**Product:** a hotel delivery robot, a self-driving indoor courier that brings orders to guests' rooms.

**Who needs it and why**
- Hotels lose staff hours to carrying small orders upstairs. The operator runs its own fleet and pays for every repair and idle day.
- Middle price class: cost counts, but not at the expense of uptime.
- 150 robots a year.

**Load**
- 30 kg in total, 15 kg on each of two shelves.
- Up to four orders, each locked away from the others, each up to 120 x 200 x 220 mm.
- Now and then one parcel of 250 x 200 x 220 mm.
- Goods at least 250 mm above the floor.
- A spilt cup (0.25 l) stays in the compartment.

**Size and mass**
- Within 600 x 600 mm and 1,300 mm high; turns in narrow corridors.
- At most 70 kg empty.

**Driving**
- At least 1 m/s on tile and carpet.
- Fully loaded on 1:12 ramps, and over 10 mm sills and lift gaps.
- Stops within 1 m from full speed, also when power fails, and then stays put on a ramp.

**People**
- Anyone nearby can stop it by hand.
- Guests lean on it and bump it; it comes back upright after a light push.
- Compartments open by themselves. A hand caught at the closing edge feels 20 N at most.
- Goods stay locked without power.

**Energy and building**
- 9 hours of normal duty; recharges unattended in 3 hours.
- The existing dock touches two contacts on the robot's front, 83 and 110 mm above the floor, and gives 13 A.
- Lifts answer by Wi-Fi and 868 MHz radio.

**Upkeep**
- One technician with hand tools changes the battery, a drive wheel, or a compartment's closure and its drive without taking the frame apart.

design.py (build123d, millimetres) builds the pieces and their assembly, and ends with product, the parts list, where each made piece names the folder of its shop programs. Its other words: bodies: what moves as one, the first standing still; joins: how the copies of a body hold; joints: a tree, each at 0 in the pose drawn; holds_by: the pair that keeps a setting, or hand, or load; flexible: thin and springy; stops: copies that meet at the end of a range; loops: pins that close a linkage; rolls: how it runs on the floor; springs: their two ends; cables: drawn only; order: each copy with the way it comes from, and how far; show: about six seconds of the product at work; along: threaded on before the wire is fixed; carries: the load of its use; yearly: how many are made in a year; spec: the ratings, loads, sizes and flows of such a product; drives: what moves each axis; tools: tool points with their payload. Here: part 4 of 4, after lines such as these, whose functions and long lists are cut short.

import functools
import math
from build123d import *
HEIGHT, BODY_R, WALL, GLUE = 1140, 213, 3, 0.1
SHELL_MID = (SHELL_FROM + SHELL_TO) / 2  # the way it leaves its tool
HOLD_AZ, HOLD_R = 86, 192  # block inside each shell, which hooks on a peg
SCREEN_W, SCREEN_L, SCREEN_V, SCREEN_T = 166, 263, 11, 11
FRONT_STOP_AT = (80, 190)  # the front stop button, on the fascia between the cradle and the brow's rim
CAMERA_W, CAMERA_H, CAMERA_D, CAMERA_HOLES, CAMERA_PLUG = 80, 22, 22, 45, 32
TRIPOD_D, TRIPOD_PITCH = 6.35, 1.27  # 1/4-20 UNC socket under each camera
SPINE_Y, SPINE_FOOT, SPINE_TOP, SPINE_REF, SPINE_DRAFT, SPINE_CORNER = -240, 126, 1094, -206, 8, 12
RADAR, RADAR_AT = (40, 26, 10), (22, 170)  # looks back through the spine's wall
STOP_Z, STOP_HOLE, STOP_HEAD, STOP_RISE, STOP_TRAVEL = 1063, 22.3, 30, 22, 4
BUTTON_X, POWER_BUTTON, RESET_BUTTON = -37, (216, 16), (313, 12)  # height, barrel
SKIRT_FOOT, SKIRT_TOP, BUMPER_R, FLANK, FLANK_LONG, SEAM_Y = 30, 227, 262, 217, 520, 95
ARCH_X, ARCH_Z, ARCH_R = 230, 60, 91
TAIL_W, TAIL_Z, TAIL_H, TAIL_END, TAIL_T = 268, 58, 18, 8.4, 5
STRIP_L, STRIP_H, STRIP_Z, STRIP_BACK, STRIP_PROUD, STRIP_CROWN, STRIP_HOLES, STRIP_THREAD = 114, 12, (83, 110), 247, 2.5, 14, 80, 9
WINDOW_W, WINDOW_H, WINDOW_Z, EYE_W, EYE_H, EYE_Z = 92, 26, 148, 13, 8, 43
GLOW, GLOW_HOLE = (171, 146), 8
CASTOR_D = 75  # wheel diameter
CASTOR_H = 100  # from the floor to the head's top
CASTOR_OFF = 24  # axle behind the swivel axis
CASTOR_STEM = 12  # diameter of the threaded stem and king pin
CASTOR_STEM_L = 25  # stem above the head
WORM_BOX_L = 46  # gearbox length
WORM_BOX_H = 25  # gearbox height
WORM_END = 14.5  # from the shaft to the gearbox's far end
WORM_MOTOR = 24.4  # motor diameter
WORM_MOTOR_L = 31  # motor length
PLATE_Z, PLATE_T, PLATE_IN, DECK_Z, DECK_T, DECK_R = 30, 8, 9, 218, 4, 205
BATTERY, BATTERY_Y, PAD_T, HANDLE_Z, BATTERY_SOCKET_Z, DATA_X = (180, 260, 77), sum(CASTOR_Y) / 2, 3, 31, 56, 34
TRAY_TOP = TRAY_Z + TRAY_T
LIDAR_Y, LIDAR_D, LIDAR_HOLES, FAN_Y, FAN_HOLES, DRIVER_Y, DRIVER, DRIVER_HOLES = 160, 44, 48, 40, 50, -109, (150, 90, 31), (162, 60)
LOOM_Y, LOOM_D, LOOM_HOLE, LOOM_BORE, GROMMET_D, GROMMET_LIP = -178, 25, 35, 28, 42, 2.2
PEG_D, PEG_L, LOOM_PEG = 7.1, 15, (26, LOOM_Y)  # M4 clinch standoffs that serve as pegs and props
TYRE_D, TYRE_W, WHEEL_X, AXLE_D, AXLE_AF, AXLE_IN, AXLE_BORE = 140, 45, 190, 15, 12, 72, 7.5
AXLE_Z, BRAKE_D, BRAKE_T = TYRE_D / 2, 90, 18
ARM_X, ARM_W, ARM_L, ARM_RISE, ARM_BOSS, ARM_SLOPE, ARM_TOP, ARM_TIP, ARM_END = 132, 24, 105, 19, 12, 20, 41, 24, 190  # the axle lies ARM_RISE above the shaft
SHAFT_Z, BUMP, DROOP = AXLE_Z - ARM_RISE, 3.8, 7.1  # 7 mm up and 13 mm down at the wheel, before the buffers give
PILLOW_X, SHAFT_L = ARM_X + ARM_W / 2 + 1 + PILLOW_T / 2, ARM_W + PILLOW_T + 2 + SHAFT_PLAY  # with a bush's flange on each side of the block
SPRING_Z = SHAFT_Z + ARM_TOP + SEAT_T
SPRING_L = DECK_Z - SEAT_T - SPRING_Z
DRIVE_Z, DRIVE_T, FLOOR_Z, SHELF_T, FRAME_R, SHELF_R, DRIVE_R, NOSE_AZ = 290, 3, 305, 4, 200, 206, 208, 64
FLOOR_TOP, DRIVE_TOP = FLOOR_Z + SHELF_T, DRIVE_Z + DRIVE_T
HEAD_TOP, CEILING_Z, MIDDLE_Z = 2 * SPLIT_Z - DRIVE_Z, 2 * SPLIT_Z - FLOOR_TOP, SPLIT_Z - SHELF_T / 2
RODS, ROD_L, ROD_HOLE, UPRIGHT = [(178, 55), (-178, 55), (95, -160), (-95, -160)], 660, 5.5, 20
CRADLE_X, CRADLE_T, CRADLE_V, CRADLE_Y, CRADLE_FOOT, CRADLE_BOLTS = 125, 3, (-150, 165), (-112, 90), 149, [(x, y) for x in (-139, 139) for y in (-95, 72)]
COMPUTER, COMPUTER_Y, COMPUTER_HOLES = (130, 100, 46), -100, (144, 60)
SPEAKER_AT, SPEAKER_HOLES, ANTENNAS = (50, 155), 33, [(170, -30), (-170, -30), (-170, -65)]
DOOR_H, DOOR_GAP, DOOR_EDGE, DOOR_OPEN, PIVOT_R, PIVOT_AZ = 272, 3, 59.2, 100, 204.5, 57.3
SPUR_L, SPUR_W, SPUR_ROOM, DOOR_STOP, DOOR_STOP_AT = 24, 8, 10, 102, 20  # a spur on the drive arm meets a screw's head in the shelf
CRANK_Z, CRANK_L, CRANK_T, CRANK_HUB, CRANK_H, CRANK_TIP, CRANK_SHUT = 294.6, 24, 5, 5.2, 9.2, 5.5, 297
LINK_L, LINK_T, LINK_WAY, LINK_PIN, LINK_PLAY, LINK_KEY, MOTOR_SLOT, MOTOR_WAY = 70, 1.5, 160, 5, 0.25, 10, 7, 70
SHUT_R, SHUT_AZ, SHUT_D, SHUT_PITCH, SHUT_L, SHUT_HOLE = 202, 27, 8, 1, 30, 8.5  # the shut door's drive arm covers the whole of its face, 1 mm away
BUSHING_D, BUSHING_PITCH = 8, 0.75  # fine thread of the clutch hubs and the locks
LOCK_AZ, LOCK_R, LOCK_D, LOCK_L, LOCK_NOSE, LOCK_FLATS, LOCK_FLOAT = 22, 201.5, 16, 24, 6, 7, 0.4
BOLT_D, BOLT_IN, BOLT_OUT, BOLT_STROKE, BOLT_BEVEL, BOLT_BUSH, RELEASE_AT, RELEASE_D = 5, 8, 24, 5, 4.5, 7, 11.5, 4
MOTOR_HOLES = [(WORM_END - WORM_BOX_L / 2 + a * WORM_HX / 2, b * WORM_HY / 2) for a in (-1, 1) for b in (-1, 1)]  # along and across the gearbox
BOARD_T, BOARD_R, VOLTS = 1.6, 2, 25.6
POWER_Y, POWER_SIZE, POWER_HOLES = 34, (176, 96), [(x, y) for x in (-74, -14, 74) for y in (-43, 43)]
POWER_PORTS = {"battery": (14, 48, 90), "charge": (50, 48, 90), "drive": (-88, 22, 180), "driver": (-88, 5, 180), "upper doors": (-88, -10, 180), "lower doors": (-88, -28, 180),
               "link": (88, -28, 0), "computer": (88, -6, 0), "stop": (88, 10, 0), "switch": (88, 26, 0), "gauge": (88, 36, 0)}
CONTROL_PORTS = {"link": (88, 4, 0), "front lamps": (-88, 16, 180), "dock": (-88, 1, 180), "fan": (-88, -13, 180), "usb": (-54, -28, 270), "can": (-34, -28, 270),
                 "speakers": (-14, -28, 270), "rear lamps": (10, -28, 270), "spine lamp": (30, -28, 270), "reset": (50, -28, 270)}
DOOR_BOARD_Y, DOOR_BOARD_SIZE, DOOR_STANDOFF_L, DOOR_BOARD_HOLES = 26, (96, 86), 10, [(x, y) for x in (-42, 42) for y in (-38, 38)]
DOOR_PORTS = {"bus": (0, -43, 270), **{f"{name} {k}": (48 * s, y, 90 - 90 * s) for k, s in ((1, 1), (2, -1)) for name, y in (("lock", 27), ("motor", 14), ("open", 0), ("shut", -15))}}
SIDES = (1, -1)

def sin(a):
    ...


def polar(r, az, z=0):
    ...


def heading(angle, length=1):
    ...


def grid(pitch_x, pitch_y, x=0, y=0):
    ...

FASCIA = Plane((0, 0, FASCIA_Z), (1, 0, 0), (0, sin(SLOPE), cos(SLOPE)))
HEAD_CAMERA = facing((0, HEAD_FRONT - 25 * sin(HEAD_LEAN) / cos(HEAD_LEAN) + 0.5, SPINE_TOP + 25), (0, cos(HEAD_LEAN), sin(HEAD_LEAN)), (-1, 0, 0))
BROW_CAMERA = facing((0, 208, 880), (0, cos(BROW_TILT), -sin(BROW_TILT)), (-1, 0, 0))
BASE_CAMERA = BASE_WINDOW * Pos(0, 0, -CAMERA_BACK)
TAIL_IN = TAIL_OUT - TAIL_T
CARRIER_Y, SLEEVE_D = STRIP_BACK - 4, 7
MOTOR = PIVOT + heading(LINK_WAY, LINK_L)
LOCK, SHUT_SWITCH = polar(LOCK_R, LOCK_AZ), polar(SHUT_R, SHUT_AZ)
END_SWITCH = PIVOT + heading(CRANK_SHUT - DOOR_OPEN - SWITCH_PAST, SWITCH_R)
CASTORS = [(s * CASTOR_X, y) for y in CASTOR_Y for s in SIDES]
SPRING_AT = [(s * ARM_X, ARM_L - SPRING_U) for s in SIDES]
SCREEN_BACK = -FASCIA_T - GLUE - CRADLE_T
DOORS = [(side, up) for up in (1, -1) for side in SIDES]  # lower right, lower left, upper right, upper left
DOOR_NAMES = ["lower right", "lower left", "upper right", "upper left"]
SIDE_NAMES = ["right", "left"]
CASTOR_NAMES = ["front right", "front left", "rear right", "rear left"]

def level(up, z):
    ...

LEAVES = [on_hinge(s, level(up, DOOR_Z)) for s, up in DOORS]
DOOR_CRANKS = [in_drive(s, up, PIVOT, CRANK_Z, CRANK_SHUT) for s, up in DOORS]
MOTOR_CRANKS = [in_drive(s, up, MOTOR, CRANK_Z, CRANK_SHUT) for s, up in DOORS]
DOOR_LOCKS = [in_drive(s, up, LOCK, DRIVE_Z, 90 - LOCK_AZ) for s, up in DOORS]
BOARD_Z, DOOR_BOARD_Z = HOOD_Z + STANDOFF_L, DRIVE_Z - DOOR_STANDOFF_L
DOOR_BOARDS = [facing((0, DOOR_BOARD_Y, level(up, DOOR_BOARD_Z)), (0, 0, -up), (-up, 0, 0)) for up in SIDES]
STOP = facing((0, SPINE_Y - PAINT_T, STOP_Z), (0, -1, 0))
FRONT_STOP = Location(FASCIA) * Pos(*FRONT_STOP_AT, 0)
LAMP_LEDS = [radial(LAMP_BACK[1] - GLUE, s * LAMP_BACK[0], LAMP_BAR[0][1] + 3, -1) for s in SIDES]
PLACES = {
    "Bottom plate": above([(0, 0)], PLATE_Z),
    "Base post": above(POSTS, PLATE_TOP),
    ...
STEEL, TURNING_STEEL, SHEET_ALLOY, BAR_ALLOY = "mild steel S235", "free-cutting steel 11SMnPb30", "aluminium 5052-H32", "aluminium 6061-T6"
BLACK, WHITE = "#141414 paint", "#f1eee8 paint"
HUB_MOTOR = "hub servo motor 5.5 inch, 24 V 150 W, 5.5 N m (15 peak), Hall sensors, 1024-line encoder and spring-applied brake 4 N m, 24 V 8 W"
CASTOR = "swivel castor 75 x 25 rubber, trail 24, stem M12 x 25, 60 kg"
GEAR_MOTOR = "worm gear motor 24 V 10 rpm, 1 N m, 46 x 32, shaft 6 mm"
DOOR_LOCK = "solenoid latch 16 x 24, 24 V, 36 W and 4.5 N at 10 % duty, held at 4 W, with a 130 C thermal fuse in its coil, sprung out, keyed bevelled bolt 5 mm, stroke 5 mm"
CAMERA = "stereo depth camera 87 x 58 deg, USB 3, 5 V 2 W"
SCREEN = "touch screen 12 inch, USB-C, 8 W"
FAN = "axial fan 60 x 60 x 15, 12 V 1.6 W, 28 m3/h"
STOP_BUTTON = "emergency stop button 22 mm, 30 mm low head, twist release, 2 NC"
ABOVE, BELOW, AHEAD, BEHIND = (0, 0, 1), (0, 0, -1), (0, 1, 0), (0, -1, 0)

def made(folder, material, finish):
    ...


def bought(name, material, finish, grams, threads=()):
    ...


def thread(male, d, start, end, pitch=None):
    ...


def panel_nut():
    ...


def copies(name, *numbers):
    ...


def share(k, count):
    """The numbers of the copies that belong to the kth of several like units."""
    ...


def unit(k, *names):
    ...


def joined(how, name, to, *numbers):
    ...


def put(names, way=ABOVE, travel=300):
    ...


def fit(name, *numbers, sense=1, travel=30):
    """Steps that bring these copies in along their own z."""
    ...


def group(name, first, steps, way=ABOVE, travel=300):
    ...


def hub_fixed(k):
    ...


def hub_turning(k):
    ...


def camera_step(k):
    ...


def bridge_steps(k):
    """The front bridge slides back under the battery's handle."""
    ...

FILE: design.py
def wheel_steps(k):
    """The shaft goes through its pillow block into the arm."""
    out = (SIDES[k - 1], 0, 0)
    return group(f"wheel {k}", f"Swing arm-{k}", [*group(f"pillow {k}", f"Pillow block-{k}", fit("Arm bush", *share(k, 2)), out, 60), *fit("Arm shaft", k, travel=80), *fit("Arm pin", k, travel=40),
                                                  put(hub_fixed(k) + hub_turning(k), BELOW, 100), *fit("Axle cap", k, travel=80), *fit("Cap screw", *share(k, 2), travel=80),
                                                  *fit("Lower spring seat", k, travel=60), *fit("Seat screw", k, travel=70)])


def block_steps(block, insert, numbers):
    return [step for k in numbers for step in group(f"{block.lower()} {k}", f"{block}-{k}", fit(insert, k), tuple(-Plane(PLACES[block][k - 1]).y_dir), 40)]


SIDE_LUGS = ["Leading lug-1", "Trailing lug-2", "Trailing lug-1", "Leading lug-2"]  # right and left at the front, then at the rear


def cover_steps(k):
    name, side = f"{SIDE_NAMES[k - 1]} wheel cover", SIDES[k - 1]
    lugs = [step for n in (k, k + 2) for step in group(f"lug {n}", SIDE_LUGS[n - 1], fit("Skirt insert", 8 + n), (-side, 0, 0), 60)]
    return group(name, f"{name.capitalize()}-1", lugs, (side, 0, 0), 100)


def drive_steps(n):
    """A door drive is built on the bench: the plate takes the board, the gear motors, linkages, switches and locks, and its end shelf closes it.
    The locks' nuts are tightened when the bolts run free in the shelf's bushes; then the guards go on."""
    up, pair = SIDES[n - 1], share(n, 2)
    board = group(f"door board {n}", f"Door board-{n}", [*fit("Door standoff", *share(n, 4), sense=-1), *fit("Door board screw", *share(n, 4))], (0, 0, -up), 60)
    steps = [*fit("Plate grommet", n), *board, *fit("Standoff screw", *share(n, 4)), *fit("End switch", *pair), *fit("Shut switch", *pair, travel=40), *fit("Switch nut", *pair), *fit("Shut switch nut", *pair)]
    for k in pair:
        clutch = group(f"clutch {k}", f"Clutch hub-{k}", [step for name in ("Clutch lining", "Clutch arm", "Disc spring", "Clutch nut") for step in fit(name, k)], (0, 0, -up), 30)
        linkage = [*fit("Door link", k), *fit("Link screw", k), *clutch, *fit("Link screw", k + 4)]
        steps += [put(unit(k, "Door lock", "Lock bolt"), (0, 0, -up), 60), *fit("Lock nut", k), put(f"Release clip-{k}", tuple(polar(1, DOORS[k - 1][0] * LOCK_AZ)), 15),
                  put(unit(k, "Gearbox", "Gear motor", "Gear motor tags", "Gear motor shaft"), (0, 0, -up), 60),
                  *fit("Motor screw", *share(k, 4)), *group(f"linkage {k}", f"Crank-{k}", linkage, (0, 0, up), 40)]
    fittings = [*fit("Floor prop", *share(n, 4), sense=-1), *fit("Hinge bush", *pair), *fit("Bolt bush", *pair), *fit("Door stop", *pair), put(f"Divider guide-{3 * n - 2}", (0, 0, up), 30)]
    guards = [put(f"Lock guard-{k}", tuple(polar(1, DOORS[k - 1][0] * LOCK_AZ)), 30) for k in pair]
    return [*steps, put(copies("Link spacer", *share(n, 4)), (0, 0, up), 30), *shelf_steps(2 * n - 1, f"End shelf-{n}", fittings, (0, 0, up), 40), *fit("Prop screw", *share(n, 4)), *guards]


def door_steps(k):
    """A door takes its hinge pin on the bench, and is screwed to its stud on the middle shelf."""
    side, up = DOORS[k - 1]
    inward, away = (-0.5 * side, -0.87, 0), (0, 0, -up)
    steps = [put(unit(k, "Drive arm", "Idle arm"), inward, 80), *fit("Idle bush", k), put(copies("Door stile", *share(k, 2)), inward, 80), put(f"Door panel-{k}", inward, 80),
             put(f"Hinge pin-{k}", away, 40), *fit("Arm screw", k)]
    return [*group(f"door {k}", f"Door skin-{k}", steps, away), {"put": [f"Hinge screw-{k}"], "path": [[0, 0, -24 * up], [-60 * side, 0, 0], [0, 0, -300 * up]]}]


def shelf_steps(n, first, steps, way=ABOVE, travel=ROD_L):
    return group(f"shelf {n}", first, [*fit("Shelf clinch nut", *share(n, 2)), *fit("Grommet", n + 1), *steps], way, travel)


def level_steps(n):
    pair = share(n, 2)
    return [*group(f"liner {n}", f"Liner-{n}", [put(copies("Door jamb", *pair), AHEAD, 30)], ABOVE, ROD_L), *fit("Upright", *share(n, 4), travel=ROD_L),
            *group(f"divider {n}", f"Divider-{n}", [put(f"Door seal-{n}", AHEAD, 20)], AHEAD, 400), *fit("Drip stop", *pair), put(unit(n, "Right drip tray", "Left drip tray")), put(copies("Floor mat", *pair), ABOVE, 20)]


def shell_steps(k):
    """A shell comes in raised, and is let down on its peg."""
    name, side = f"{SIDE_NAMES[k - 1]} shell", SIDES[k - 1]
    return [{"group": name, "steps": [{"put": [f"{name.capitalize()}-1"]}, put(f"Shell block-{k}", tuple(polar(-1, side * HOLD_AZ)), 60)]},
            {"put": ["@" + name], "path": [[0, 0, PEG_L - DRIVE_T + 1], list(polar(300, side * SHELL_MID))]}]


# Screws that go into metal without a lock nut have a locking patch; the nuts of clutches, locks and switches take thread locker.
# Blocks and lugs are bonded with their cover in a nest, screwed to a master of the plate that they will meet.
# A door is bonded on a former, with a ground bar through both hinge bores and a pin in the bolt's hole.
# The lower level is stacked on the bench, on four pilot rods. Its doors are swung open while their spurs go down past the jambs.
ORDER = [
    {"put": ["Bottom plate-1"]}, *fit("Floor LED strip"), *fit("Antistatic strap", sense=-1), *fit("Strap screw"), *fit("Skid"), *fit("Skid screw"), *fit("Base post"), *fit("Post bolt"),
    *bridge_steps(2), *fit("Buffer", 1, 2, travel=200), *wheel_steps(1), *wheel_steps(2), *fit("Pillow screw"),
    *fit("Tray post"), put("Battery tray-1"), *fit("Tray screw", travel=60), put("Battery-1"), *bridge_steps(1),
    *group("hood", "Battery hood-1", [*fit("Hood standoff", sense=-1), *fit("Foam pad", sense=-1, travel=130), *fit("Power board"), *fit("Base controller"), *fit("Base board screw")]), *fit("Hood bolt", travel=200),
    *fit("Spring", travel=150),
    *group("deck", "Deck-1", [*fit("Loom peg", 1, sense=-1), *fit("Grommet", 1), put("Lidar-1", BELOW, 60), *fit("Lidar screw", travel=50), *fit("Wheel driver", travel=50), *fit("Driver screw", travel=50),
                              put(unit(1, "Fan frame", "Fan rotor"), BELOW, 50), *fit("Fan collar"), *fit("Fan washer"), *fit("Fan screw", travel=50), *fit("Upper spring seat", travel=60), *fit("Stem screw", travel=50), *fit("Buffer", 3, 4),
                              *fit("Tie rod", travel=60), *fit("Rod nut", 1, 2, 3, 4, travel=100)]), *fit("Deck bolt", travel=ROD_L),
    *group("front skirt", "Front skirt-1", [put(["Right lens-1", "Left lens-1", "Dock receiver-1"], AHEAD, 100), put("Base window-1", BEHIND, 200), *fit("Lamp LED strip"), *block_steps("Skirt block", "Skirt insert", share(1, 4)),
                                            *group("contacts", "Contact carrier-1", [*fit("Charging strip"), *fit("Terminal sleeve"), *fit("Ring terminal"), *fit("Strip screw"), camera_step(3), *fit("Camera screw", 3, 4),
                                                                                      *fit("Projector hood")], BEHIND, 200)], AHEAD),
    *group("rear skirt", "Rear skirt-1", [put("Tail lens-1", BEHIND, 60), put("Tail LED strip-1", AHEAD, 200), *block_steps("Skirt block", "Skirt insert", share(2, 4)),
                                          *block_steps("Screw block", "Block insert", share(1, 4))], BEHIND),
    *cover_steps(1), *cover_steps(2), *fit("Skirt screw"),
    *fit("Gap post", travel=ROD_L),
    *group("waist", "Waist plate-1", [*fit("Waist clinch nut"), *fit("Plate grommet", 3), *fit("Speaker"), *fit("Speaker screw")], ABOVE, ROD_L),
    put("Waist ring-1", ABOVE, ROD_L), *fit("Waist spacer", travel=ROD_L),
    *group("lower level", "Drive plate-1", [*drive_steps(1), *level_steps(1),
                                            *shelf_steps(2, "Middle shelf-1", [*fit("Hinge stud"), put("Divider guide-2", BELOW, 30), put("Divider guide-3", ABOVE, 30), *door_steps(1), *door_steps(2)]),
                                            *fit("Crank set screw", 1, 2, travel=50)], ABOVE, ROD_L),
    *level_steps(2), *door_steps(4), *door_steps(3),
    *group("upper drive", "Head plate-1", [*fit("Head clinch nut"), *fit("Shell peg", sense=-1), *fit("Loom peg", 2, sense=-1), *fit("Antenna"), *fit("Antenna nut"), *drive_steps(2)], ABOVE, 80),
    *fit("Rod nut", 5, 6, 7, 8), *fit("Crank set screw", 3, 4, travel=50), *fit("Computer", travel=60), *fit("Computer screw", travel=60), {"put": copies("Cable tie"), "in_place": "tied"},
    *group("brow", "Brow-1", [put("Camera bezel-1", BEHIND, 200), camera_step(2), *fit("Camera screw", 1, 2)], AHEAD, 200), *fit("Brow screw"), *fit("Bezel screw", travel=120),
    *group("screen", "Screen cradle-1", [*fit("Screen stud", sense=-1), put(unit(1, "Screen", "Screen glass"), tuple(-FASCIA.z_dir), 300), *fit("Screen nut")]), *fit("Cradle screw", travel=250),
    *group("fascia", "Fascia-1", [put(unit(2, "Stop button", "Stop button head"), tuple(FASCIA.z_dir), 60), *fit("Stop button nut", 2, travel=60)], tuple(FASCIA.z_dir), 80), *shell_steps(1), *shell_steps(2), *fit("Shell screw"),
    *[step for k, name in enumerate(copies("Spine saddle") + copies("Upper spine saddle"), 1) for step in group(f"saddle {k}", name, fit("Spine insert", *share(k, 2)), BEHIND, 80)], *fit("Saddle screw", travel=60),
    {"group": "spine", "steps": [{"put": ["Spine-1"]}, put(unit(1, "Stop button", "Stop button head"), BEHIND, 60), *fit("Stop button nut", 1, travel=60), *fit("Power button"), *fit("Power button nut"),
                                 *fit("Reset button"), *fit("Reset button nut"), put("Spine lens-1", BELOW, 20), *fit("Spine LED strip", travel=20), *fit("Rear radar"),
                                 *group("head", "Head-1", [*fit("Spine insert", 7, 8), camera_step(1), *fit("Head camera screw")], AHEAD, 80), *fit("Spine screw", 7, 8)]},
    {"put": ["@spine"], "path": [list(FASCIA.y_dir * -24), [0, -80, 0]]},  # the head's cove comes down the fascia's slope
    *fit("Spine screw", 1, 2, 3, 4, 5, 6),
]


def lead(d, finish, *way, first="frame"):
    """A cable along straight runs, each corner rounded to a little over three diameters."""
    way, through = [Vector(p) for p in way], []
    runs = [(b - a).normalized() for a, b in zip(way, way[1:])]
    through.append((way[0], runs[0]))
    for p, a, b in zip(way[1:], runs, runs[1:]):
        reach = 3.3 * d * math.tan(math.radians(a.get_angle(b)) / 2)
        through += [(p - a * reach, a), (p + b * reach, b)]
    through.append((way[-1], runs[-1]))
    return {"d": d, "finish": finish + " rubber", "through": [[first if k == 0 else "frame", [round(v, 1) for v in p], [round(v, 3) for v in u]] for k, (p, u) in enumerate(through)]}


def socket(board, ports, name, out, aside=0):
    """The plug in a board's socket, and a point straight out from its mouth."""
    x, y, angle = ports[name]
    return [(board * Pos(Vector(x, y, BOARD_T + 3) + heading(angle, far) + heading(angle + 90, aside))).position for far in (-5, out)]


def power(name, out, aside=0):
    return socket(PLACES["Power board"][0], POWER_PORTS, name, out, aside)


def control(name, out, aside=0):
    return socket(PLACES["Base controller"][0], CONTROL_PORTS, name, out, aside)


def door_port(up, name, out):
    return socket(DOOR_BOARDS[up < 0], DOOR_PORTS, name, out)


def loom(k, *heights):
    """Points on the kth of the loom's twelve lanes through the grommets."""
    return [Vector(0, LOOM_Y, z) + (heading(60 * k, 6) if k < 6 else heading(60 * k + 30, 10.5)) for z in heights]


def camera_plug(place, out):
    return [(place * Pos(CAMERA_PLUG, 0, -CAMERA_D - far)).position for far in (0, out)]


def door_leads(side, up):
    k, cables = 1 + (side * up > 0), []
    for colour, s in (("red", 1), ("black", -1)):
        at = MOTOR + heading(MOTOR_WAY, WORM_END - WORM_BOX_L - WORM_MOTOR_L - 8) + heading(MOTOR_WAY - 90, s * 0.33 * WORM_MOTOR)
        plug = door_port(up, f"motor {k}", 0)[0] - Vector(0, 1.25 * s, 0)
        turn = at - heading(MOTOR_WAY, (at.Y - plug.Y) / sin(MOTOR_WAY))
        cables.append(lead(1.6, colour, (side * at.X, at.Y, level(up, DRIVE_Z - WORM_BOX_H / 2)), (side * turn.X, plug.Y, plug.Z), plug))
    for name, at, end, lane, turn in (("shut", SHUT_SWITCH, FLOOR_TOP - SHUT_L, 66, 120), ("open", END_SWITCH, DRIVE_Z - 13, 138, 70)):
        socket_, x, low = door_port(up, f"{name} {k}", 16), side * at.X, level(up, DRIVE_Z - 23)
        inward = [(side * lane, socket_[1].Y, socket_[1].Z)]
        if up < 0 and lane > CRADLE_X:  # it passes the cradle's window well above the cut edge, and comes down behind it
            inward = [(side * lane, socket_[1].Y, low), (side * (CRADLE_X - 25), socket_[1].Y, low), socket_[1]]
        cables.append(lead(2.5, "grey", (x, at.Y, level(up, end)), (x, at.Y, low), (side * lane, turn, low), *inward, socket_[0]))
    plug = door_port(up, f"lock {k}", 0)[0]
    return [*cables, lead(2.5, "black", (side * LOCK.X, LOCK.Y - LOCK_D / 2, plug.Z), (side * LOCK.X, 135, plug.Z), (side * 62, 100, plug.Z), (side * 62, plug.Y, plug.Z), plug)]


SOCKET_Z, BATTERY_PLUG = BOARD_Z + BOARD_T + 3, Vector(POWER_PORTS["battery"][0], BATTERY_Y + BATTERY[1] / 2 + 14, TRAY_TOP + BATTERY_SOCKET_Z)
DRIVER_Z, DRIVER_X, COMPUTER_BACK, COMPUTER_FRONT, COMPUTER_TOP = DECK_Z - 16, DRIVER[0] / 2, COMPUTER_Y - COMPUTER[1] / 2, COMPUTER_Y + COMPUTER[1] / 2, HEAD_TOP + COMPUTER[2]


def to_computer(k, low, high):
    return [*loom(k, low, high), (loom(k, high)[0].X, COMPUTER_BACK, high)]


def to_spine(k, low, y, z):
    x = loom(k, low)[0].X
    return [*loom(k, low, 242), (x, y, 242), (x, y, z)]


# Supply rails
#   BAT     25.6 V, 30 A fuse: battery to the power board. The charging strips feed it through a 20 A fuse and an ideal diode (13 A):
#           they are dead off the dock, and on it they charge a robot that is switched off or flat.
#   MAIN    25.6 V through the main relay, whose coil the power button feeds, each behind its fuse: computer (1.9 A, with screen, cameras, lidar and radar on its USB ports),
#           base controller (0.8 A), the wheel driver's logic (0.2 A), and the door boards' logic and locks (1.5 A for 0.2 s, one lock at a time; 0.3 A rms for each that is held).
#   DRIVE   25.6 V through two stop relays in series, each coil fed through one closed contact of each stop button, in series, and switched in by a line of its own after the reset button:
#           wheel driver (13 A rated, 36 A peak for seconds, two 6 mm2 leads) and the door motors (1 A a level).
#           The first relay charges the rail through 47 ohm before the second closes; a rail that doesn't fall, or that rises in one step, shows a welded contact.
#   RELEASE 25.6 V, 0.7 A, from the driver's logic fuse through two small relays in series, each with its coil beside a stop relay's: the driver's enable input and both brakes.
#           It is live only while both stop relays are driven, so a stop, a fault, a restart, a released button before the reset and a dead battery all brake the wheels.
#   12 V 1.2 A (LED strips, fan), 5 V 0.5 A (amplifier, dock receiver) and 3.3 V: converters on the base controller.
# Loads and inputs
#   Battery: its management board counts the charge, and reports it with current and temperature by CAN.
#   Hub motors: phases, Hall sensors, encoder and brake in one cable through each axle to the wheel driver, which takes its orders by CAN. It gathers speed at 0.5 m/s2 at most, takes ramps below 0.8 m/s, and backs at 0.2 m/s.
#   Contact: 40 N more thrust than the motion explains, or a knock on the base controller's inertial unit, drops both stop relays. The radar watches the 120 degrees behind.
#   Door gear motors: a bridge each on their level's door board, which limits them to 0.5 A and reads their current to find an obstruction.
#   Locks: an output each, behind a resettable fuse that trips within seconds if it stays on; end and shut switches: an input each on the same boards; both supplies and CAN in one cable from the power board.
#   A door counts as locked when it stays on its shut switch against a short pull of its motor. Without power the bolts stay shot.
#   Lamps, fan, speakers, dock receiver, reset button: base controller, which the computer reaches by USB, with a TVS array at the socket. Antennas: the computer's radios.
#   The speakers have the robot's only five-way plug, which enters none of the lamps' four-way 12 V sockets.
CABLES = [
    *[lead(5, colour, BATTERY_PLUG + Vector(-k, 0, 0), BATTERY_PLUG + Vector(-k, 18, 0), *power("battery", BATTERY_PLUG.Y + 18 - POWER_Y - POWER_SIZE[1] / 2, k)[::-1]) for colour, k in (("red", -4), ("black", 4))],
    lead(3, "blue", *[(DATA_X, BATTERY_PLUG.Y + out, BATTERY_PLUG.Z) for out in (0, 14)], (108, BATTERY_PLUG.Y + 14, SOCKET_Z), *power("gauge", 20)[::-1]),
    *[lead(4, colour, (56, CARRIER_Y - 3, z), (x, CARRIER_Y - 3, z), (x, y, 126), (x, 150, 134), (x, 150, SOCKET_Z), *power("charge", 25, k)[::-1])
      for colour, z, x, y, k in (("red", STRIP_Z[1], 71, 210, 4), ("black", STRIP_Z[0], 77, 232, -4))],
    *[lead(5, colour, *power("drive", out, k), (-88 - out, -92 + k, DRIVER_Z), (-DRIVER_X, -92 + k, DRIVER_Z)) for colour, out, k in (("red", 17, 4), ("black", 23, -4))],
    lead(3, "grey", *power("driver", 13), (-101, -76, DRIVER_Z), (-DRIVER_X, -76, DRIVER_Z)),
    *[lead(6, "black", (s * (WHEEL_X - AXLE_IN), 0, AXLE_Z), (s * 98, 0, AXLE_Z), (s * 98, -10, 125), (s * 98, -122, 135), (s * 98, -122, DRIVER_Z), (s * DRIVER_X, -122, DRIVER_Z), first=f"{name} swing arm") for name, s in zip(SIDE_NAMES, SIDES)],
    lead(3.5, "blue", *control("can", 92), (-34, -172, DRIVER_Z), (-34, DRIVER_Y - DRIVER[1] / 2, DRIVER_Z)),
    lead(4, "grey", *power("link", 16), *control("link", 16)[::-1]),
    lead(5, "red", *power("computer", 22), (110, -150, 176), (40, -178, 176), *to_computer(0, 176, 880)),
    lead(4, "yellow", *power("stop", 23), (111, -105, 166), (100, -160, 166), (40, -184, 166), *loom(5, 166, 990), (0, -160, 1020), (0, -160, STOP_Z), (0, SPINE_Y + 40, STOP_Z)),
    lead(4, "yellow", *[FASCIA.from_local_coords((FRONT_STOP_AT[0], v, -34)) for v in (FRONT_STOP_AT[1] - 10.5, -115)], (6, -160, STOP_Z), (6, SPINE_Y + 40, STOP_Z)),  # joins the two stop buttons, under the screen
    lead(3, "grey", *power("switch", 24), (112, 58, 190), (112, -100, 190), (100, -150, 186), (40, -187, 186), *to_spine(11, 186, -226, POWER_BUTTON[0]), (BUTTON_X + 8, -226, POWER_BUTTON[0])),
    lead(5, "orange", *power("upper doors", 23), (-111, -100, 168), (-100, -160, 168), (-40, -178, 168), *loom(3, 168, 935), (0, -30, 935), *door_port(-1, "bus", 22)[::-1]),
    lead(5, "orange", *power("lower doors", 19), (-107, -145, 178), (-45, -173, 178), *loom(2, 178, 280), *door_port(1, "bus", 60)[::-1]),
    lead(4, "blue", *control("usb", 30), (-54, -150, 158), (-30, -183, 158), *to_computer(4, 158, 894)),
    lead(4, "blue", *camera_plug(BASE_CAMERA, 22), (-62, 208, 104), (-62, 202, 142), (102, 180, 142), (102, 120, 150), (102, -150, 150), (40, -173, 150), *to_computer(1, 150, 898)),
    lead(3.5, "blue", (0, LIDAR_Y - 30, DECK_Z - 13), (0, 108, DECK_Z - 13), (-100, 108, 185), (-100, 80, 150), (-100, -150, 150), (-40, -173, 150), *loom(8, 150, 920), (-9, -130, 920), (-9, -130, COMPUTER_TOP)),
    *[lead(2.5, "white", *control("speakers", 50, 2 * s), *loom(k, SOCKET_Z, 272), (s * 50, -140, 263), (s * SPEAKER_AT[0], 100, 263), (s * SPEAKER_AT[0], SPEAKER_AT[1] - 15, 274)) for s, k in ((1, 6), (-1, 7))],
    lead(2.5, "white", *control("reset", 40), (30, -160, 160), *to_spine(10, 160, -224, RESET_BUTTON[0]), (BUTTON_X + 6, -224, RESET_BUTTON[0])),
    lead(2.5, "white", *control("spine lamp", 40), (-9, -160, 146), *to_spine(9, 146, SPINE_Y + 12, SPINE_FOOT + 7.6)),
    lead(2.5, "white", *control("fan", 9), (-97, -45, 196), (-60, 20, 209), (-30, FAN_Y, 209)),
    lead(2.5, "white", *control("dock", 25), (-113, 0, 143), (-113, 120, 143), (-50, 190, 135), (0, 203, 128), (0, 203, EYE_Z + 8), (0, BUMPER_R - 12, EYE_Z + 2)),
    lead(4, "white", *control("front lamps", 29), (-117, 0, 156), (-117, 130, 156), (LAMP_LEDS[1] * Pos(0, 0, 22)).position, (LAMP_LEDS[1] * Pos(0, 0, 2.5)).position),
    lead(4, "white", *[(LAMP_LEDS[1] * Pos(16, 0, z)).position for z in (2.5, 50)], *[(LAMP_LEDS[0] * Pos(-16, 0, z)).position for z in (50, 2.5)]),
    *[lead(4, "white", *[(p * Pos(20 * s, 0, z)).position for z in (2.5, 22)], (s * GLOW[0], GLOW[1], 70), (s * GLOW[0], GLOW[1], PLATE_Z)) for s, p in zip(SIDES, LAMP_LEDS)],

    lead(4, "white", *control("rear lamps", 64), (10, -152, 135), (0, -198, 126), (0, -198, TAIL_Z), (0, 2.5 - TAIL_IN, TAIL_Z)),
    *[lead(2.5, "white", polar(TAIL_IN - 1.3, s * 152, TAIL_Z), polar(TAIL_IN - 3, s * 146, TAIL_Z + 2), polar(TAIL_IN - 8, s * 142.5, TAIL_Z + 16), (s * GLOW[0], -GLOW[1], TAIL_Z + 16), (s * GLOW[0], -GLOW[1], PLATE_Z))
      for s in SIDES],
    lead(3.5, "blue", (12, SPINE_Y + 9, RADAR_AT[1] + RADAR[1] / 2), (12, SPINE_Y + 15, 260), (12, SPINE_Y + 15, 975), (12, -120, 975), (12, -120, COMPUTER_TOP)),
    *[cable for side, up in DOORS for cable in door_leads(side, up)],
    lead(4, "blue", *camera_plug(BROW_CAMERA, 28), (-32, 110, 896), (-32, COMPUTER_FRONT, 896)),
    lead(3.5, "blue", *camera_plug(HEAD_CAMERA, 12), (-32, -224, 1040), (-14, -222, 1000), (-14, -150, 985), (-30, -120, 940), (-30, -120, COMPUTER_TOP)),
    lead(5, "black", *[FASCIA.from_local_coords((30, -40, z)) for z in (SCREEN_BACK - SCREEN_T, -50)], (30, -90, 950), (30, -90, COMPUTER_TOP)),
    *[lead(2.5, "black", (x - math.copysign(6, x), y, HEAD_TOP + 16), (math.copysign(110, x), y, HEAD_TOP + 20), (math.copysign(90, x), y - 38, HEAD_TOP + 25), (math.copysign(COMPUTER[0] / 2, x), y - 38, HEAD_TOP + 25)) for x, y in ANTENNAS],
]


def hinge(name, on, at, axis, **more):
    return {"name": name, "type": "hinge", "on": on, "moves": name, "at": list(Vector(at)), "axis": list(axis), **more}


def doors(joint, value, *levels):
    return {f"{name} {side} {joint}": value for name in levels or ("upper", "lower") for side in SIDE_NAMES}


TWO, FOUR = list(zip((1, 2), SIDE_NAMES, SIDES)), list(zip((1, 2, 3, 4), DOOR_NAMES, DOORS))
TIP = Pos(CRANK_L, 0, CRANK_T + LINK_PLAY + LINK_T / 2)

product = {
    "name": "Hotel delivery robot",
    "yearly": 150,
    "pieces": {
        "Bottom plate": made("bottom_plate", STEEL, "black paint"),
        "Base post": made("base_post", TURNING_STEEL, "zinc steel"),
        "Post bolt": {"bought": "ISO10642 M8x25"},
        "Floor LED strip": bought("RGB LED strip 12 V 0.7 W, 50 x 8", "pvc", "white plastic", 2),
        "Antistatic strap": bought("antistatic strap 8 x 1, conductive rubber", "rubber", "dark grey", 0.4),
        "Strap screw": {"bought": "ISO7380 M3x8"},
        "Skid": made("skid", "PA12", "dark grey plastic"),
        "Skid screw": {"bought": "ISO7380 M4x14"},
        "Bridge post": made("bridge_post", TURNING_STEEL, "zinc steel"),
        "Castor bridge": made("castor_bridge", STEEL, "black paint"),
        "Bridge bolt": {"bought": "ISO4762 M8x75"},
        "Castor head": bought(CASTOR, "zinc steel", "zinc steel", 69, [thread(True, CASTOR_STEM, (0, 0, 0), (0, 0, CASTOR_STEM_L))]),
        "Castor fork": bought(CASTOR, "zinc steel", "zinc steel", 115),
        "Castor wheel": bought(CASTOR, "rubber", "grey", 101),
        "Castor nut": {"bought": "ISO7040 M12"},
        "Pillow block": made("pillow_block", BAR_ALLOY, "aluminium"),
        "Pillow screw": {"bought": "ISO10642 M6x20"},
        "Buffer": bought("rubber buffer 20 x 15, one stud M6 x 8", "rubber", "black rubber", 12, [thread(True, 6, (0, 0, 0), (0, 0, -8))]),
        "Swing arm": made("swing_arm", BAR_ALLOY, "aluminium"),
        "Arm bush": bought("flanged plain bush 16 x 18 x 17, flange 24, plastic", "filled pa6", "dark grey plastic", 1.6),
        "Arm shaft": made("arm_shaft", TURNING_STEEL, "blackened steel"),
        "Arm pin": bought("slotted spring pin ISO 8752 5 x 24, heavy duty, 17.54 kN", "spring steel", "blackened steel", 2.2),
        "Axle cap": made("axle_cap", STEEL, "zinc steel"),
        "Cap screw": {"bought": "ISO4762 M6x20"},
        "Hub axle": bought(HUB_MOTOR, "steel", "steel", 95),
        "Hub stator": bought(HUB_MOTOR, "electrical steel", "dark grey", 1000),
        "Hub winding": bought(HUB_MOTOR, "copper", "copper", 400),
        "Hub encoder board": bought(HUB_MOTOR, "FR4", "green", 15),
        "Hub shell": bought(HUB_MOTOR, "aluminium", "aluminium", 330),
        "Hub magnet ring": bought(HUB_MOTOR, "neodymium on steel", "nickel", 320),
        "Hub cover": bought(HUB_MOTOR, "aluminium", "aluminium", 120),
        "Hub brake": bought(HUB_MOTOR, "steel", "zinc steel", 680),
        "Brake disc": bought(HUB_MOTOR, "friction lining on aluminium", "dark grey", 45),
        "Hub bearing": bought(HUB_MOTOR, "bearing steel", "steel", 30),
        "Tyre": bought(HUB_MOTOR, "rubber", "black rubber", 260),
        "Lower spring seat": made("lower_spring_seat", BAR_ALLOY, "aluminium"),
        "Seat screw": {"bought": "ISO10642 M6x25"},
        "Spring": made("spring", "spring steel", "blackened steel"),
        "Upper spring seat": made("upper_spring_seat", BAR_ALLOY, "aluminium"),
        "Stem screw": {"bought": "ISO7380 M6x16"},
        "Tray post": made("tray_post", BAR_ALLOY, "aluminium"),
        "Battery tray": made("battery_tray", STEEL, "zinc steel"),
        "Tray screw": {"bought": "ISO10642 M5x50"},
        "Battery": bought("LiFePO4 battery 25.6 V 30 Ah with handle, protection board, thermistor and charge counter on CAN", "abs", "blue plastic", 7000),
        "Foam pad": bought("self-adhesive foam pad 120 x 24 x 3", "foam", "black", 1),
        "Battery hood": made("battery_hood", STEEL, "zinc steel"),
        "Hood bolt": {"bought": "ISO4762 M5x10"},
        "Hood standoff": {"bought": "STANDOFF M3x8"},
        "Power board": made("power_board", "FR4", "green"),
        "Base controller": made("base_controller", "FR4", "green"),
        "Base board screw": {"bought": "ISO7380 M3x6"},
        "Deck": made("deck", STEEL, "black paint"),
        "Deck bolt": {"bought": "ISO7380 M8x20", "finish": "blackened steel"},
        "Lidar": bought("2D lidar 360 deg, 30 m, 5 V 2.5 W, USB", "aluminium", "black", 190, [thread(False, 3, (x, y, 0), (x, y, -7)) for x, y in grid(LIDAR_HOLES, LIDAR_HOLES)]),
        "Lidar screw": {"bought": "ISO7380 M3x10", "finish": "blackened steel"},
        "Wheel driver": bought("two-channel hub motor servo driver 24 V, 2 x 15 A (30 A peak), CAN, with logic supply, enable input, short-circuit braking and two brake outputs", "aluminium", "black", 450),
        "Driver screw": {"bought": "ISO7380 M4x6"},
        "Fan frame": bought(FAN, "pbt", "black plastic", 24.4),
        "Fan rotor": bought(FAN, "pbt", "dark grey plastic", 16.8),
        "Fan collar": made("fan_collar", "acrylic", "black plastic"),
        "Fan washer": {"bought": "ISO7089 M4"},
        "Fan screw": {"bought": "ISO4762 M4x20"},
        "Grommet": {**bought("push-in cable grommet 35 x 28, groove 4 mm", "rubber", "black rubber", 6), "flexible": True},
        "Plate grommet": {**bought("push-in cable grommet 35 x 28, groove 3 mm", "rubber", "black rubber", 5.7), "flexible": True},
        "Loom peg": {"bought": "STANDOFF M4x15"},
        "Cable tie": bought("nylon cable tie, 4.8 wide, closed round loom and peg", "pa66", "black plastic", 1.45),
        "Tie rod": {"bought": "ROD M5x660"},
        "Rod nut": {"bought": "ISO7040 M5"},
        "Front skirt": made("front_skirt", "ABS", BLACK),
        "Rear skirt": made("rear_skirt", "ABS", BLACK),
        "Right wheel cover": made("right_wheel_cover", "ABS", BLACK),
        "Left wheel cover": made("left_wheel_cover", "ABS", BLACK),
        "Leading lug": made("leading_lug", "PA12", "dark grey plastic"),
        "Trailing lug": made("trailing_lug", "PA12", "dark grey plastic"),
        "Skirt block": made("skirt_block", "PA12", "dark grey plastic"),
        "Screw block": made("screw_block", "PA12", "dark grey plastic"),
        "Skirt insert": {"bought": "INSERT M4x8"},
        "Block insert": {"bought": "INSERT M4x8"},
        "Skirt screw": {"bought": "ISO7380 M4x14"},
        "Right lens": made("right_lens", "PETG", "#a9c4ff plastic"),
        "Left lens": made("left_lens", "PETG", "#a9c4ff plastic"),
        "Lamp LED strip": bought("RGB LED strip 12 V 0.7 W, 60 x 8", "pvc", "white plastic", 2.5),
        "Tail lens": made("tail_lens", "acrylic", "#f4f0ff plastic"),
        "Tail LED strip": bought("RGB LED strip 12 V 3.5 W, 250 x 8", "pvc", "white plastic", 9),
        "Base window": made("base_window", "acrylic", "#24242a plastic"),
        "Dock receiver": bought("infrared dock receiver 5 V", "pc", "#b9b4a6 plastic", 2),
        "Contact carrier": made("contact_carrier", "PA12", "dark grey plastic"),
        "Charging strip": made("charging_strip", "brass C360", "nickel"),
        "Terminal sleeve": bought("round spacer M4 x 4, bore 4.3, outside 7, brass", "brass", "nickel", 0.8),
        "Ring terminal": bought("ring terminal M4, 4 mm2", "copper", "tin", 2),
        "Strip screw": {"bought": "ISO4762 M4x10"},
        "Camera": bought(CAMERA, "aluminium", "aluminium", 62, [thread(False, 3, (s * CAMERA_HOLES / 2, 0, -CAMERA_D), (s * CAMERA_HOLES / 2, 0, 5 - CAMERA_D)) for s in SIDES]
                         + [thread(False, TRIPOD_D, (0, -CAMERA_H / 2, -CAMERA_D / 2), (0, 7 - CAMERA_H / 2, -CAMERA_D / 2), TRIPOD_PITCH)]),
        "Camera glass": bought(CAMERA, "glass", "black", 6),
        "Projector hood": bought("self-adhesive foam ring 12 x 20 x 4", "foam", "black", 0.1),
        "Camera screw": {"bought": "ISO7380 M3x8"},
        "Head camera screw": bought("camera screw 1/4-20 UNC x 3/8, 15 mm head", "stainless steel", "stainless steel", 6, [thread(True, TRIPOD_D, (0, 0, 0), (0, 0, -9.5), TRIPOD_PITCH)]),
        "Gap post": made("gap_post", TURNING_STEEL, "blackened steel"),
        "Waist plate": made("waist_plate", SHEET_ALLOY, "black paint"),
        "Waist clinch nut": {"bought": "CLINCH M4"},
        "Speaker": bought("full-range loudspeaker 40 x 40 x 20, 8 ohm, 3 W", "steel", "black", 45),
        "Speaker screw": {"bought": "ISO4762 M3x5"},
        "Waist ring": made("waist_ring", "ABS", BLACK),
        "Waist spacer": made("waist_spacer", BAR_ALLOY, "aluminium"),
        "Drive plate": made("drive_plate", SHEET_ALLOY, "aluminium"),
        "Floor prop": {"bought": "STANDOFF M4x16"},
        "Prop screw": {"bought": "ISO7380 M4x12", "finish": "blackened steel"},  # the same screw as the shells'
        "Head plate": made("head_plate", SHEET_ALLOY, "aluminium"),
        "Shell peg": {"bought": "STANDOFF M4x15"},
        "Head clinch nut": {"bought": "CLINCH M4"},
        "Door standoff": bought("hexagon standoff M3 x 10, female-female, 5.5 across flats, brass", "brass", "brass", 1.76,
                                [thread(False, 3, (0, 0, z), (0, 0, DOOR_STANDOFF_L / 2)) for z in (0, DOOR_STANDOFF_L)]),
        "Standoff screw": {"bought": "ISO7380 M3x8"},
        "Door board": made("door_board", "FR4", "green"),
        "Door board screw": {"bought": "ISO7380 M3x6"},
        "Gearbox": bought(GEAR_MOTOR, "zinc alloy", "zinc alloy", 95, [thread(False, 3, (x, y, 0), (x, y, -5)) for x, y in MOTOR_HOLES]),
        "Gear motor": bought(GEAR_MOTOR, "nickel steel", "nickel", 52),
        "Gear motor tags": bought(GEAR_MOTOR, "brass", "brass", 0.22),
        "Gear motor shaft": bought(GEAR_MOTOR, "steel", "steel", 8.6),
        "Motor screw": {"bought": "ISO10642 M3x6"},
        "End switch": bought("inductive proximity switch M5 x 0.5, 24 V, NPN, 1.5 mm", "stainless steel", "stainless steel", 2.5, [thread(True, 5, (0, 0, -DRIVE_T - 0.8), (0, 0, 13), 0.5)]),
        "Shut switch": bought("inductive proximity switch M8 x 1 x 30, flush, factor 1: 3 mm on aluminium as on steel, 24 V, NPN", "stainless steel", "stainless steel", 9,
                              [thread(True, SHUT_D, (0, 0, DRIVE_Z - FLOOR_TOP), (0, 0, DRIVE_Z - FLOOR_TOP + SHUT_L), SHUT_PITCH)]),
        "Switch nut": {"bought": "ISO4035 M5x0.5"},
        "Shut switch nut": {"bought": "ISO4035 M8x1"},
        "Door lock": bought(DOOR_LOCK, "steel", "zinc steel", 30, [thread(True, BUSHING_D, (0, 0, 0), (0, 0, LOCK_NOSE), BUSHING_PITCH)]),
        "Lock bolt": bought(DOOR_LOCK, "steel", "nickel", 5),
        "Lock nut": panel_nut(),
        "Release clip": {"bought": "DIN6799 4"},
        "Lock guard": made("lock_guard", "PA12", "dark grey plastic"),
        "Bolt bush": bought("flanged plain bush 5 x 7 x 5, flange 11, plastic", "filled pa6", "dark grey plastic", 0.22),
        "Door stop": {"bought": "ISO4762 M4x6"},
        "Clutch hub": made("clutch_hub", TURNING_STEEL, "blackened steel"),
        "Clutch lining": bought("friction washer 8.2 x 16 x 0.5, vulcanised fibre", "fibre", "dark red", 0.1),
        "Clutch arm": made("clutch_arm", STEEL, "blackened steel"),
        "Disc spring": {**bought("disc spring DIN 2093 B, 16 x 8.2 x 0.6, 410 N", "spring steel 51CrV4", "blackened steel", 0.7), "flexible": True},
        "Clutch nut": panel_nut(),
        "Crank": made("crank", TURNING_STEEL, "zinc steel"),
        "Crank set screw": {"bought": "ISO4026 M4x3"},
        "Link screw": bought("low-head shoulder screw 5 x 2, M4", "stainless steel 303", "stainless steel", 1.5, [thread(True, 4, (0, 0, 0), (0, 0, -4))]),
        "Door link": made("door_link", STEEL, "zinc steel"),
        "Hinge pin": made("hinge_pin", "stainless steel 303", "stainless steel"),
        "Link spacer": made("link_spacer", BAR_ALLOY, "aluminium"),
        "End shelf": made("end_shelf", SHEET_ALLOY, "aluminium"),
        "Middle shelf": made("middle_shelf", SHEET_ALLOY, "aluminium"),
        "Shelf clinch nut": {"bought": "CLINCH M4"},
        "Hinge bush": bought("flanged plain bush 5 x 6 x 5, flange 10, plastic", "filled pa6", "dark grey plastic", 0.13),
        "Hinge stud": made("hinge_stud", "stainless steel 303", "stainless steel"),
        "Hinge screw": bought("shoulder screw 5 x 10, M4, 12.9", "alloy steel 12.9", "blackened steel", 4, [thread(True, 4, (0, 0, 0), (0, 0, -8))]),
        "Upright": made("upright", "aluminium 6063-T6", "aluminium"),
        "Liner": made("liner", "ABS", "grey plastic"),
        "Door jamb": made("door_jamb", "rubber EPDM", "black rubber"),
        "Divider guide": made("divider_guide", "aluminium 6063-T6", "aluminium"),
        "Divider": made("divider", "ABS", "grey plastic"),
        "Door seal": made("door_seal", "rubber EPDM", "black rubber"),
        "Right drip tray": made("right_drip_tray", "ABS", "grey plastic"),
        "Left drip tray": made("left_drip_tray", "ABS", "grey plastic"),
        "Drip stop": bought("self-adhesive rubber foot 10 x 3", "rubber", "black rubber", 0.25),
        "Floor mat": made("floor_mat", "rubber EPDM", "black rubber"),
        "Door skin": made("door_skin", "ABS", BLACK),
        "Door panel": made("door_panel", "ABS", "grey plastic"),
        "Door stile": made("door_stile", "ABS", "grey plastic"),
        "Drive arm": made("drive_arm", BAR_ALLOY, "aluminium"),
        "Idle arm": made("idle_arm", BAR_ALLOY, "aluminium"),
        "Idle bush": bought("flanged plain bush 5 x 6 x 8, flange 10, plastic", "filled pa6", "dark grey plastic", 0.17),
        "Arm screw": {"bought": "ISO7380 M4x20"},
        "Computer": bought("fanless navigation computer 24 V 25 W, with Wi-Fi and 868 MHz radio", "aluminium", "dark grey", 900),
        "Computer screw": {"bought": "ISO7380 M4x8"},
        "Antenna": bought("stub antenna 2.4 GHz / 868 MHz, M6 stud", "tpe", "black plastic", 12, [thread(True, 6, (0, 0, 0), (0, 0, -9))]),
        "Antenna nut": {"bought": "ISO4032 M6"},
        "Brow": made("brow", "ABS", BLACK),
        "Camera bezel": made("camera_bezel", "PA12", BLACK),
        "Brow screw": {"bought": "ISO10642 M4x10"},
        "Bezel screw": {"bought": "ISO4762 M4x12"},
        "Screen cradle": made("screen_cradle", SHEET_ALLOY, "aluminium"),
        "Cradle screw": {"bought": "ISO4762 M4x10"},
        "Screen": bought(SCREEN, "steel", "dark grey", 600),
        "Screen glass": bought(SCREEN, "glass", "#34363c", 300),
        "Screen stud": {"bought": "STUD M3x20"},
        "Screen nut": {"bought": "ISO10511 M3"},
        "Fascia": made("fascia", "acrylic", "#121214 plastic"),
        "Right shell": made("right_shell", "ABS", WHITE),
        "Left shell": made("left_shell", "ABS", WHITE),
        "Shell block": made("shell_block", "PA12", "dark grey plastic"),
        "Shell screw": {"bought": "ISO7380 M4x12", "finish": "blackened steel"},
        "Spine saddle": made("spine_saddle", "PA12", "dark grey plastic"),
        "Upper spine saddle": made("upper_spine_saddle", "PA12", "dark grey plastic"),
        "Saddle screw": {"bought": "ISO4762 M4x16"},
        "Spine insert": {"bought": "INSERT M3x6"},
        "Spine": made("spine", "ABS", BLACK),
        "Spine screw": {"bought": "ISO10642 M3x8", "finish": "blackened steel"},
        "Head": made("head", "PA12", BLACK),
        "Spine lens": made("spine_lens", "resin", "#f4f0ff plastic"),
        "Spine LED strip": bought("RGB LED strip 12 V 0.7 W, 50 x 8", "pvc", "white plastic", 2),
        "Rear radar": bought("60 GHz radar sensor, 120 x 120 deg, 0.05 to 5 m, USB, 5 V 1.5 W, self-adhesive face", "pc", "black plastic", 14),
        "Stop button": bought(STOP_BUTTON, "pa6", "black plastic", 30, [thread(True, 22, (0, 0, 0), (0, 0, -13), 1.5)]),
        "Stop button head": bought(STOP_BUTTON, "pa6", "red plastic", 8),
        "Stop button nut": bought("fixing ring M22 x 1.5", "pa6", "grey plastic", 4, [thread(False, 22, (0, 0, 0), (0, 0, 6), 1.5)]),
        "Power button": bought("panel push button 16 mm, latching, flush, short body", "stainless steel", "stainless steel", 16, [thread(True, 16, (0, 0, 0), (0, 0, -12), 1)]),
        "Power button nut": bought("panel nut M16 x 1", "brass", "nickel", 2, [thread(False, 16, (0, 0, 0), (0, 0, 3), 1)]),
        "Reset button": bought("panel push button 12 mm, momentary, flush, short body", "stainless steel", "stainless steel", 12, [thread(True, 12, (0, 0, 0), (0, 0, -12), 1)]),
        "Reset button nut": bought("panel nut M12 x 1", "brass", "nickel", 2, [thread(False, 12, (0, 0, 0), (0, 0, 3), 1)]),
    },
    "bodies": {
        "frame": ["Bottom plate-1"],
        **{f"{name} swing arm": unit(k, "Arm shaft", "Swing arm", "Arm pin", "Axle cap", "Lower spring seat", "Seat screw") + copies("Cap screw", *share(k, 2)) + hub_fixed(k) for k, name, _ in TWO},
        **{f"{name} wheel": hub_turning(k) for k, name, _ in TWO},
        **{f"{name} castor": [f"Castor fork-{k}"] for k, name in enumerate(CASTOR_NAMES, 1)},
        **{f"{name} castor wheel": [f"Castor wheel-{k}"] for k, name in enumerate(CASTOR_NAMES, 1)},
        **{f"{name} door": unit(k, "Door skin", "Door panel", "Drive arm", "Idle arm", "Idle bush", "Arm screw", "Hinge pin", "Crank", "Crank set screw", "Link screw") + copies("Door stile", *share(k, 2))
           for k, name, _ in FOUR},
        **{f"{name} crank": [*unit(k, "Gear motor shaft", "Clutch hub", "Clutch lining", "Clutch arm", "Disc spring", "Clutch nut"), f"Link screw-{k + 4}"] for k, name, _ in FOUR},
        **{f"{name} lock": unit(k, "Lock bolt", "Release clip") for k, name, _ in FOUR},
        **{f"{name} link": [f"Door link-{k}"] for k, name, _ in FOUR},
        "stop button": ["Stop button head-1"],
        "front stop button": ["Stop button head-2"],
    },
    "joins": [
        *joined("glue", "Floor LED strip", "Bottom plate-1"), *joined("glue", "Foam pad", "Battery hood-1"),
        ["Battery-1", "Battery tray-1", "rests"],  # the hood's pads also press it down, between the bridges
        ["Fan collar-1", "Deck-1", "glue"], ["Projector hood-1", "Camera glass-3", "glue"],
        *[j for k in (1, 2) for j in (*joined("press", "Arm bush", f"Pillow block-{k}", *share(k, 2)), [f"Arm pin-{k}", f"Swing arm-{k}", "press"], [f"Arm pin-{k}", f"Arm shaft-{k}", "press"])],
        *joined("press", "Hood standoff", "Battery hood-1"), *joined("press", "Shell peg", "Head plate-1"), *joined("press", "Screen stud", "Screen cradle-1"),
        *[j for k, name in enumerate(("Deck-1", "Head plate-1"), 1) for j in ([f"Loom peg-{k}", name, "press"], [f"Cable tie-{k}", f"Loom peg-{k}", "tie"])],
        *joined("press", "Waist clinch nut", "Waist plate-1"), *joined("press", "Head clinch nut", "Head plate-1"), *joined("press", "Hinge stud", "Middle shelf-1"),
        *[j for n, name in enumerate(("End shelf-1", "Middle shelf-1", "End shelf-2"), 1) for j in joined("press", "Shelf clinch nut", name, *share(n, 2)) + joined("snap", "Grommet", name, n + 1)],
        *[j for n in (1, 2) for j in joined("press", "Hinge bush", f"End shelf-{n}", *share(n, 2)) + joined("glue", "Door jamb", f"Liner-{n}", *share(n, 2))],
        *[j for n in (1, 2) for j in joined("press", "Floor prop", f"End shelf-{n}", *share(n, 4)) + joined("press", "Bolt bush", f"End shelf-{n}", *share(n, 2))],
        *[j for k in (1, 2, 3, 4) for j in ([f"Release clip-{k}", f"Lock bolt-{k}", "snap"], [f"Lock guard-{k}", f"Bolt bush-{k}", "snap"])],
        ["Grommet-1", "Deck-1", "snap"], *[[f"Plate grommet-{k}", name, "snap"] for k, name in enumerate(("Drive plate-1", "Head plate-1", "Waist plate-1"), 1)],
        *[j for n, name in enumerate(("End shelf-1", "Middle shelf-1"), 1) for k, tray in zip(share(n, 2), unit(n, "Right drip tray", "Left drip tray"))
          for j in ([tray, name, "rests"], [f"Drip stop-{k}", name, "glue"], [f"Floor mat-{k}", tray, "rests"])],
        *[[f"Divider guide-{k}", name, "glue"] for k, name in enumerate(("End shelf-1", "Middle shelf-1", "Middle shelf-1", "End shelf-2"), 1)],
        *[j for n in (1, 2) for j in ([f"Divider-{n}", f"Divider guide-{2 * n - 1}", "rests"], [f"Door seal-{n}", f"Divider-{n}", "glue"])],
        *[[f"{arm}-{k}", f"{leaf_}-{k}", "glue"] for k in (1, 2, 3, 4) for arm in ("Drive arm", "Idle arm") for leaf_ in ("Door skin", "Door panel")],
        *[j for k in (1, 2, 3, 4) for leaf_ in ("Door skin", "Door panel") for j in joined("glue", "Door stile", f"{leaf_}-{k}", *share(k, 2))],
        *[j for k in (1, 2, 3, 4) for j in ([f"Idle bush-{k}", f"Idle arm-{k}", "press"], [f"Clutch hub-{k}", f"Gear motor shaft-{k}", "glue"])],
        *[[f"{name}-1", "Front skirt-1", "glue"] for name in ("Right lens", "Left lens", "Base window", "Dock receiver", "Contact carrier")],
        ["Lamp LED strip-1", "Right lens-1", "glue"], ["Lamp LED strip-2", "Left lens-1", "glue"], ["Tail lens-1", "Rear skirt-1", "glue"], ["Tail LED strip-1", "Tail lens-1", "glue"],
        *joined("glue", "Skirt block", "Front skirt-1", *share(1, 4)), *joined("glue", "Skirt block", "Rear skirt-1", *share(2, 4)), *joined("glue", "Screw block", "Rear skirt-1"),
        *[[f"Skirt insert-{k}", name, "press"] for k, name in enumerate(copies("Skirt block") + SIDE_LUGS, 1)],
        *[[lug, cover, "glue"] for lug, cover in zip(SIDE_LUGS, ["Right wheel cover-1", "Left wheel cover-1"] * 2)],
        *[[f"Block insert-{k}", f"Screw block-{k}", "press"] for k in (1, 2, 3, 4)],
        *[j for k, name in enumerate(copies("Spine saddle") + ["Upper spine saddle-1", "Head-1"], 1) for j in joined("press", "Spine insert", name, *share(k, 2))],
        ["Camera bezel-1", "Brow-1", "glue"], ["Fascia-1", "Screen cradle-1", "glue"], ["Shell block-1", "Right shell-1", "glue"], ["Shell block-2", "Left shell-1", "glue"],
        ["Spine lens-1", "Spine-1", "glue"], ["Spine LED strip-1", "Spine lens-1", "glue"], ["Rear radar-1", "Spine-1", "glue"],
    ],
    "joints": [
        *[hinge(f"{name} swing arm", "frame", (s * PILLOW_X, ARM_L, SHAFT_Z), (-1, 0, 0), range=[-DROOP, BUMP]) for _, name, s in TWO],
        *[hinge(f"{name} wheel", f"{name} swing arm", (s * WHEEL_X, 0, AXLE_Z), (1, 0, 0)) for _, name, s in TWO],
        *[hinge(f"{name} castor", "frame", (x, y, CASTOR_H), ABOVE) for name, (x, y) in zip(CASTOR_NAMES, CASTORS)],
        *[hinge(f"{name} castor wheel", f"{name} castor", (x, y - CASTOR_OFF, CASTOR_D / 2), (1, 0, 0)) for name, (x, y) in zip(CASTOR_NAMES, CASTORS)],
        *[hinge(f"{name} crank", "frame", MOTOR_CRANKS[k - 1].position, (0, 0, -s), range=[0, DOOR_STOP], after={f"{name} lock": BOLT_STROKE}) for k, name, (s, _) in FOUR],
        *[hinge(f"{name} link", f"{name} crank", (MOTOR_CRANKS[k - 1] * TIP).position, (0, 0, -s)) for k, name, (s, _) in FOUR],
        *[hinge(f"{name} door", "frame", LEAVES[k - 1].position, (0, 0, -s)) for k, name, (s, _) in FOUR],
        *[{"name": f"{name} lock", "type": "slide", "on": "frame", "moves": f"{name} lock", "at": list(DOOR_LOCKS[k - 1].position), "axis": [0, 0, -up], "range": [0, BOLT_STROKE]} for k, name, (_, up) in FOUR],
        {"name": "stop button", "type": "slide", "on": "frame", "moves": "stop button", "at": list(STOP.position), "axis": AHEAD, "range": [0, STOP_TRAVEL],
         "holds_by": ["Stop button head-1", "Stop button-1"]},
        {"name": "front stop button", "type": "slide", "on": "frame", "moves": "front stop button", "at": list(FRONT_STOP.position), "axis": list(-FASCIA.z_dir), "range": [0, STOP_TRAVEL],
         "holds_by": ["Stop button head-2", "Stop button-2"]},
    ],
    "loops": [{"between": [f"{name} link", f"{name} door"], "at": list((DOOR_CRANKS[k - 1] * TIP).position), "axis": ABOVE} for k, name, _ in FOUR],
    "stops": [*[{"joint": f"{name} swing arm", "at": -DROOP, "between": unit(k, "Swing arm", "Buffer")} for k, name, _ in TWO],
              *[{"joint": f"{name} swing arm", "at": BUMP, "between": [f"Lower spring seat-{k}", f"Buffer-{k + 2}"]} for k, name, _ in TWO],
              *[{"joint": f"{name} crank", "at": DOOR_STOP, "between": unit(k, "Drive arm", "Door stop")} for k, name, _ in FOUR]],
    "springs": [{"copy": f"Spring-{k}", "from": [f"{name} swing arm", [*at, SPRING_Z]], "to": ["frame", [*at, SPRING_Z + SPRING_L]]} for (k, name, _), at in zip(TWO, SPRING_AT)],
    "drives": [*[{"joint": f"{name} wheel", "by": unit(k, "Hub stator", "Hub magnet ring"), "rated": 5.5, "peak": 15, "speed": 980, "brake": True} for k, name, _ in TWO],
               *[{"joint": f"{name} crank", "by": unit(k, "Gearbox", "Gear motor shaft"), "rated": 1, "peak": 1.2, "speed": 48} for k, name, _ in FOUR],
               *[{"joint": f"{name} lock", "by": unit(k, "Door lock", "Lock bolt"), "rated": 1, "peak": 4.5, "speed": 60} for k, name, _ in FOUR]],
    "rolls": {"along": AHEAD, "wheels": [[f"{name} wheel", f"Tyre-{k}"] for k, name, _ in TWO] + [[f"{name} castor wheel", f"Castor wheel-{k}"] for k, name in enumerate(CASTOR_NAMES, 1)]},
    "tools": [{"on": name, "at": [0, 10, z + SHELF_T], "payload_kg": 15} for name, z in (("End shelf-1", FLOOR_Z), ("Middle shelf-1", MIDDLE_Z))],
    "carries": [{"on": [name], "newtons": 150} for name in ("End shelf-1", "Middle shelf-1")],
    "cables": CABLES,
    "order": ORDER,
    "show": [{"light": True, "seconds": 0.3}, {"move": {"roll": 600}, "seconds": 1.5}, {"move": doors("lock", BOLT_STROKE), "seconds": 0.2}, {"move": doors("crank", DOOR_OPEN, "upper"), "seconds": 2.1},
             {"move": doors("crank", DOOR_OPEN, "lower"), "seconds": 2.1}, {"move": doors("crank", 0), "seconds": 2.1}, {"move": doors("lock", 0), "seconds": 0.2}, {"move": {"roll": 0}, "seconds": 1.5}],
    "spec": {"size": [2 * ARCH_X, 2 * BUMPER_R, HEIGHT], "grams": 60000, "volts": VOLTS, "watts": 85, "run_hours": 9},
}
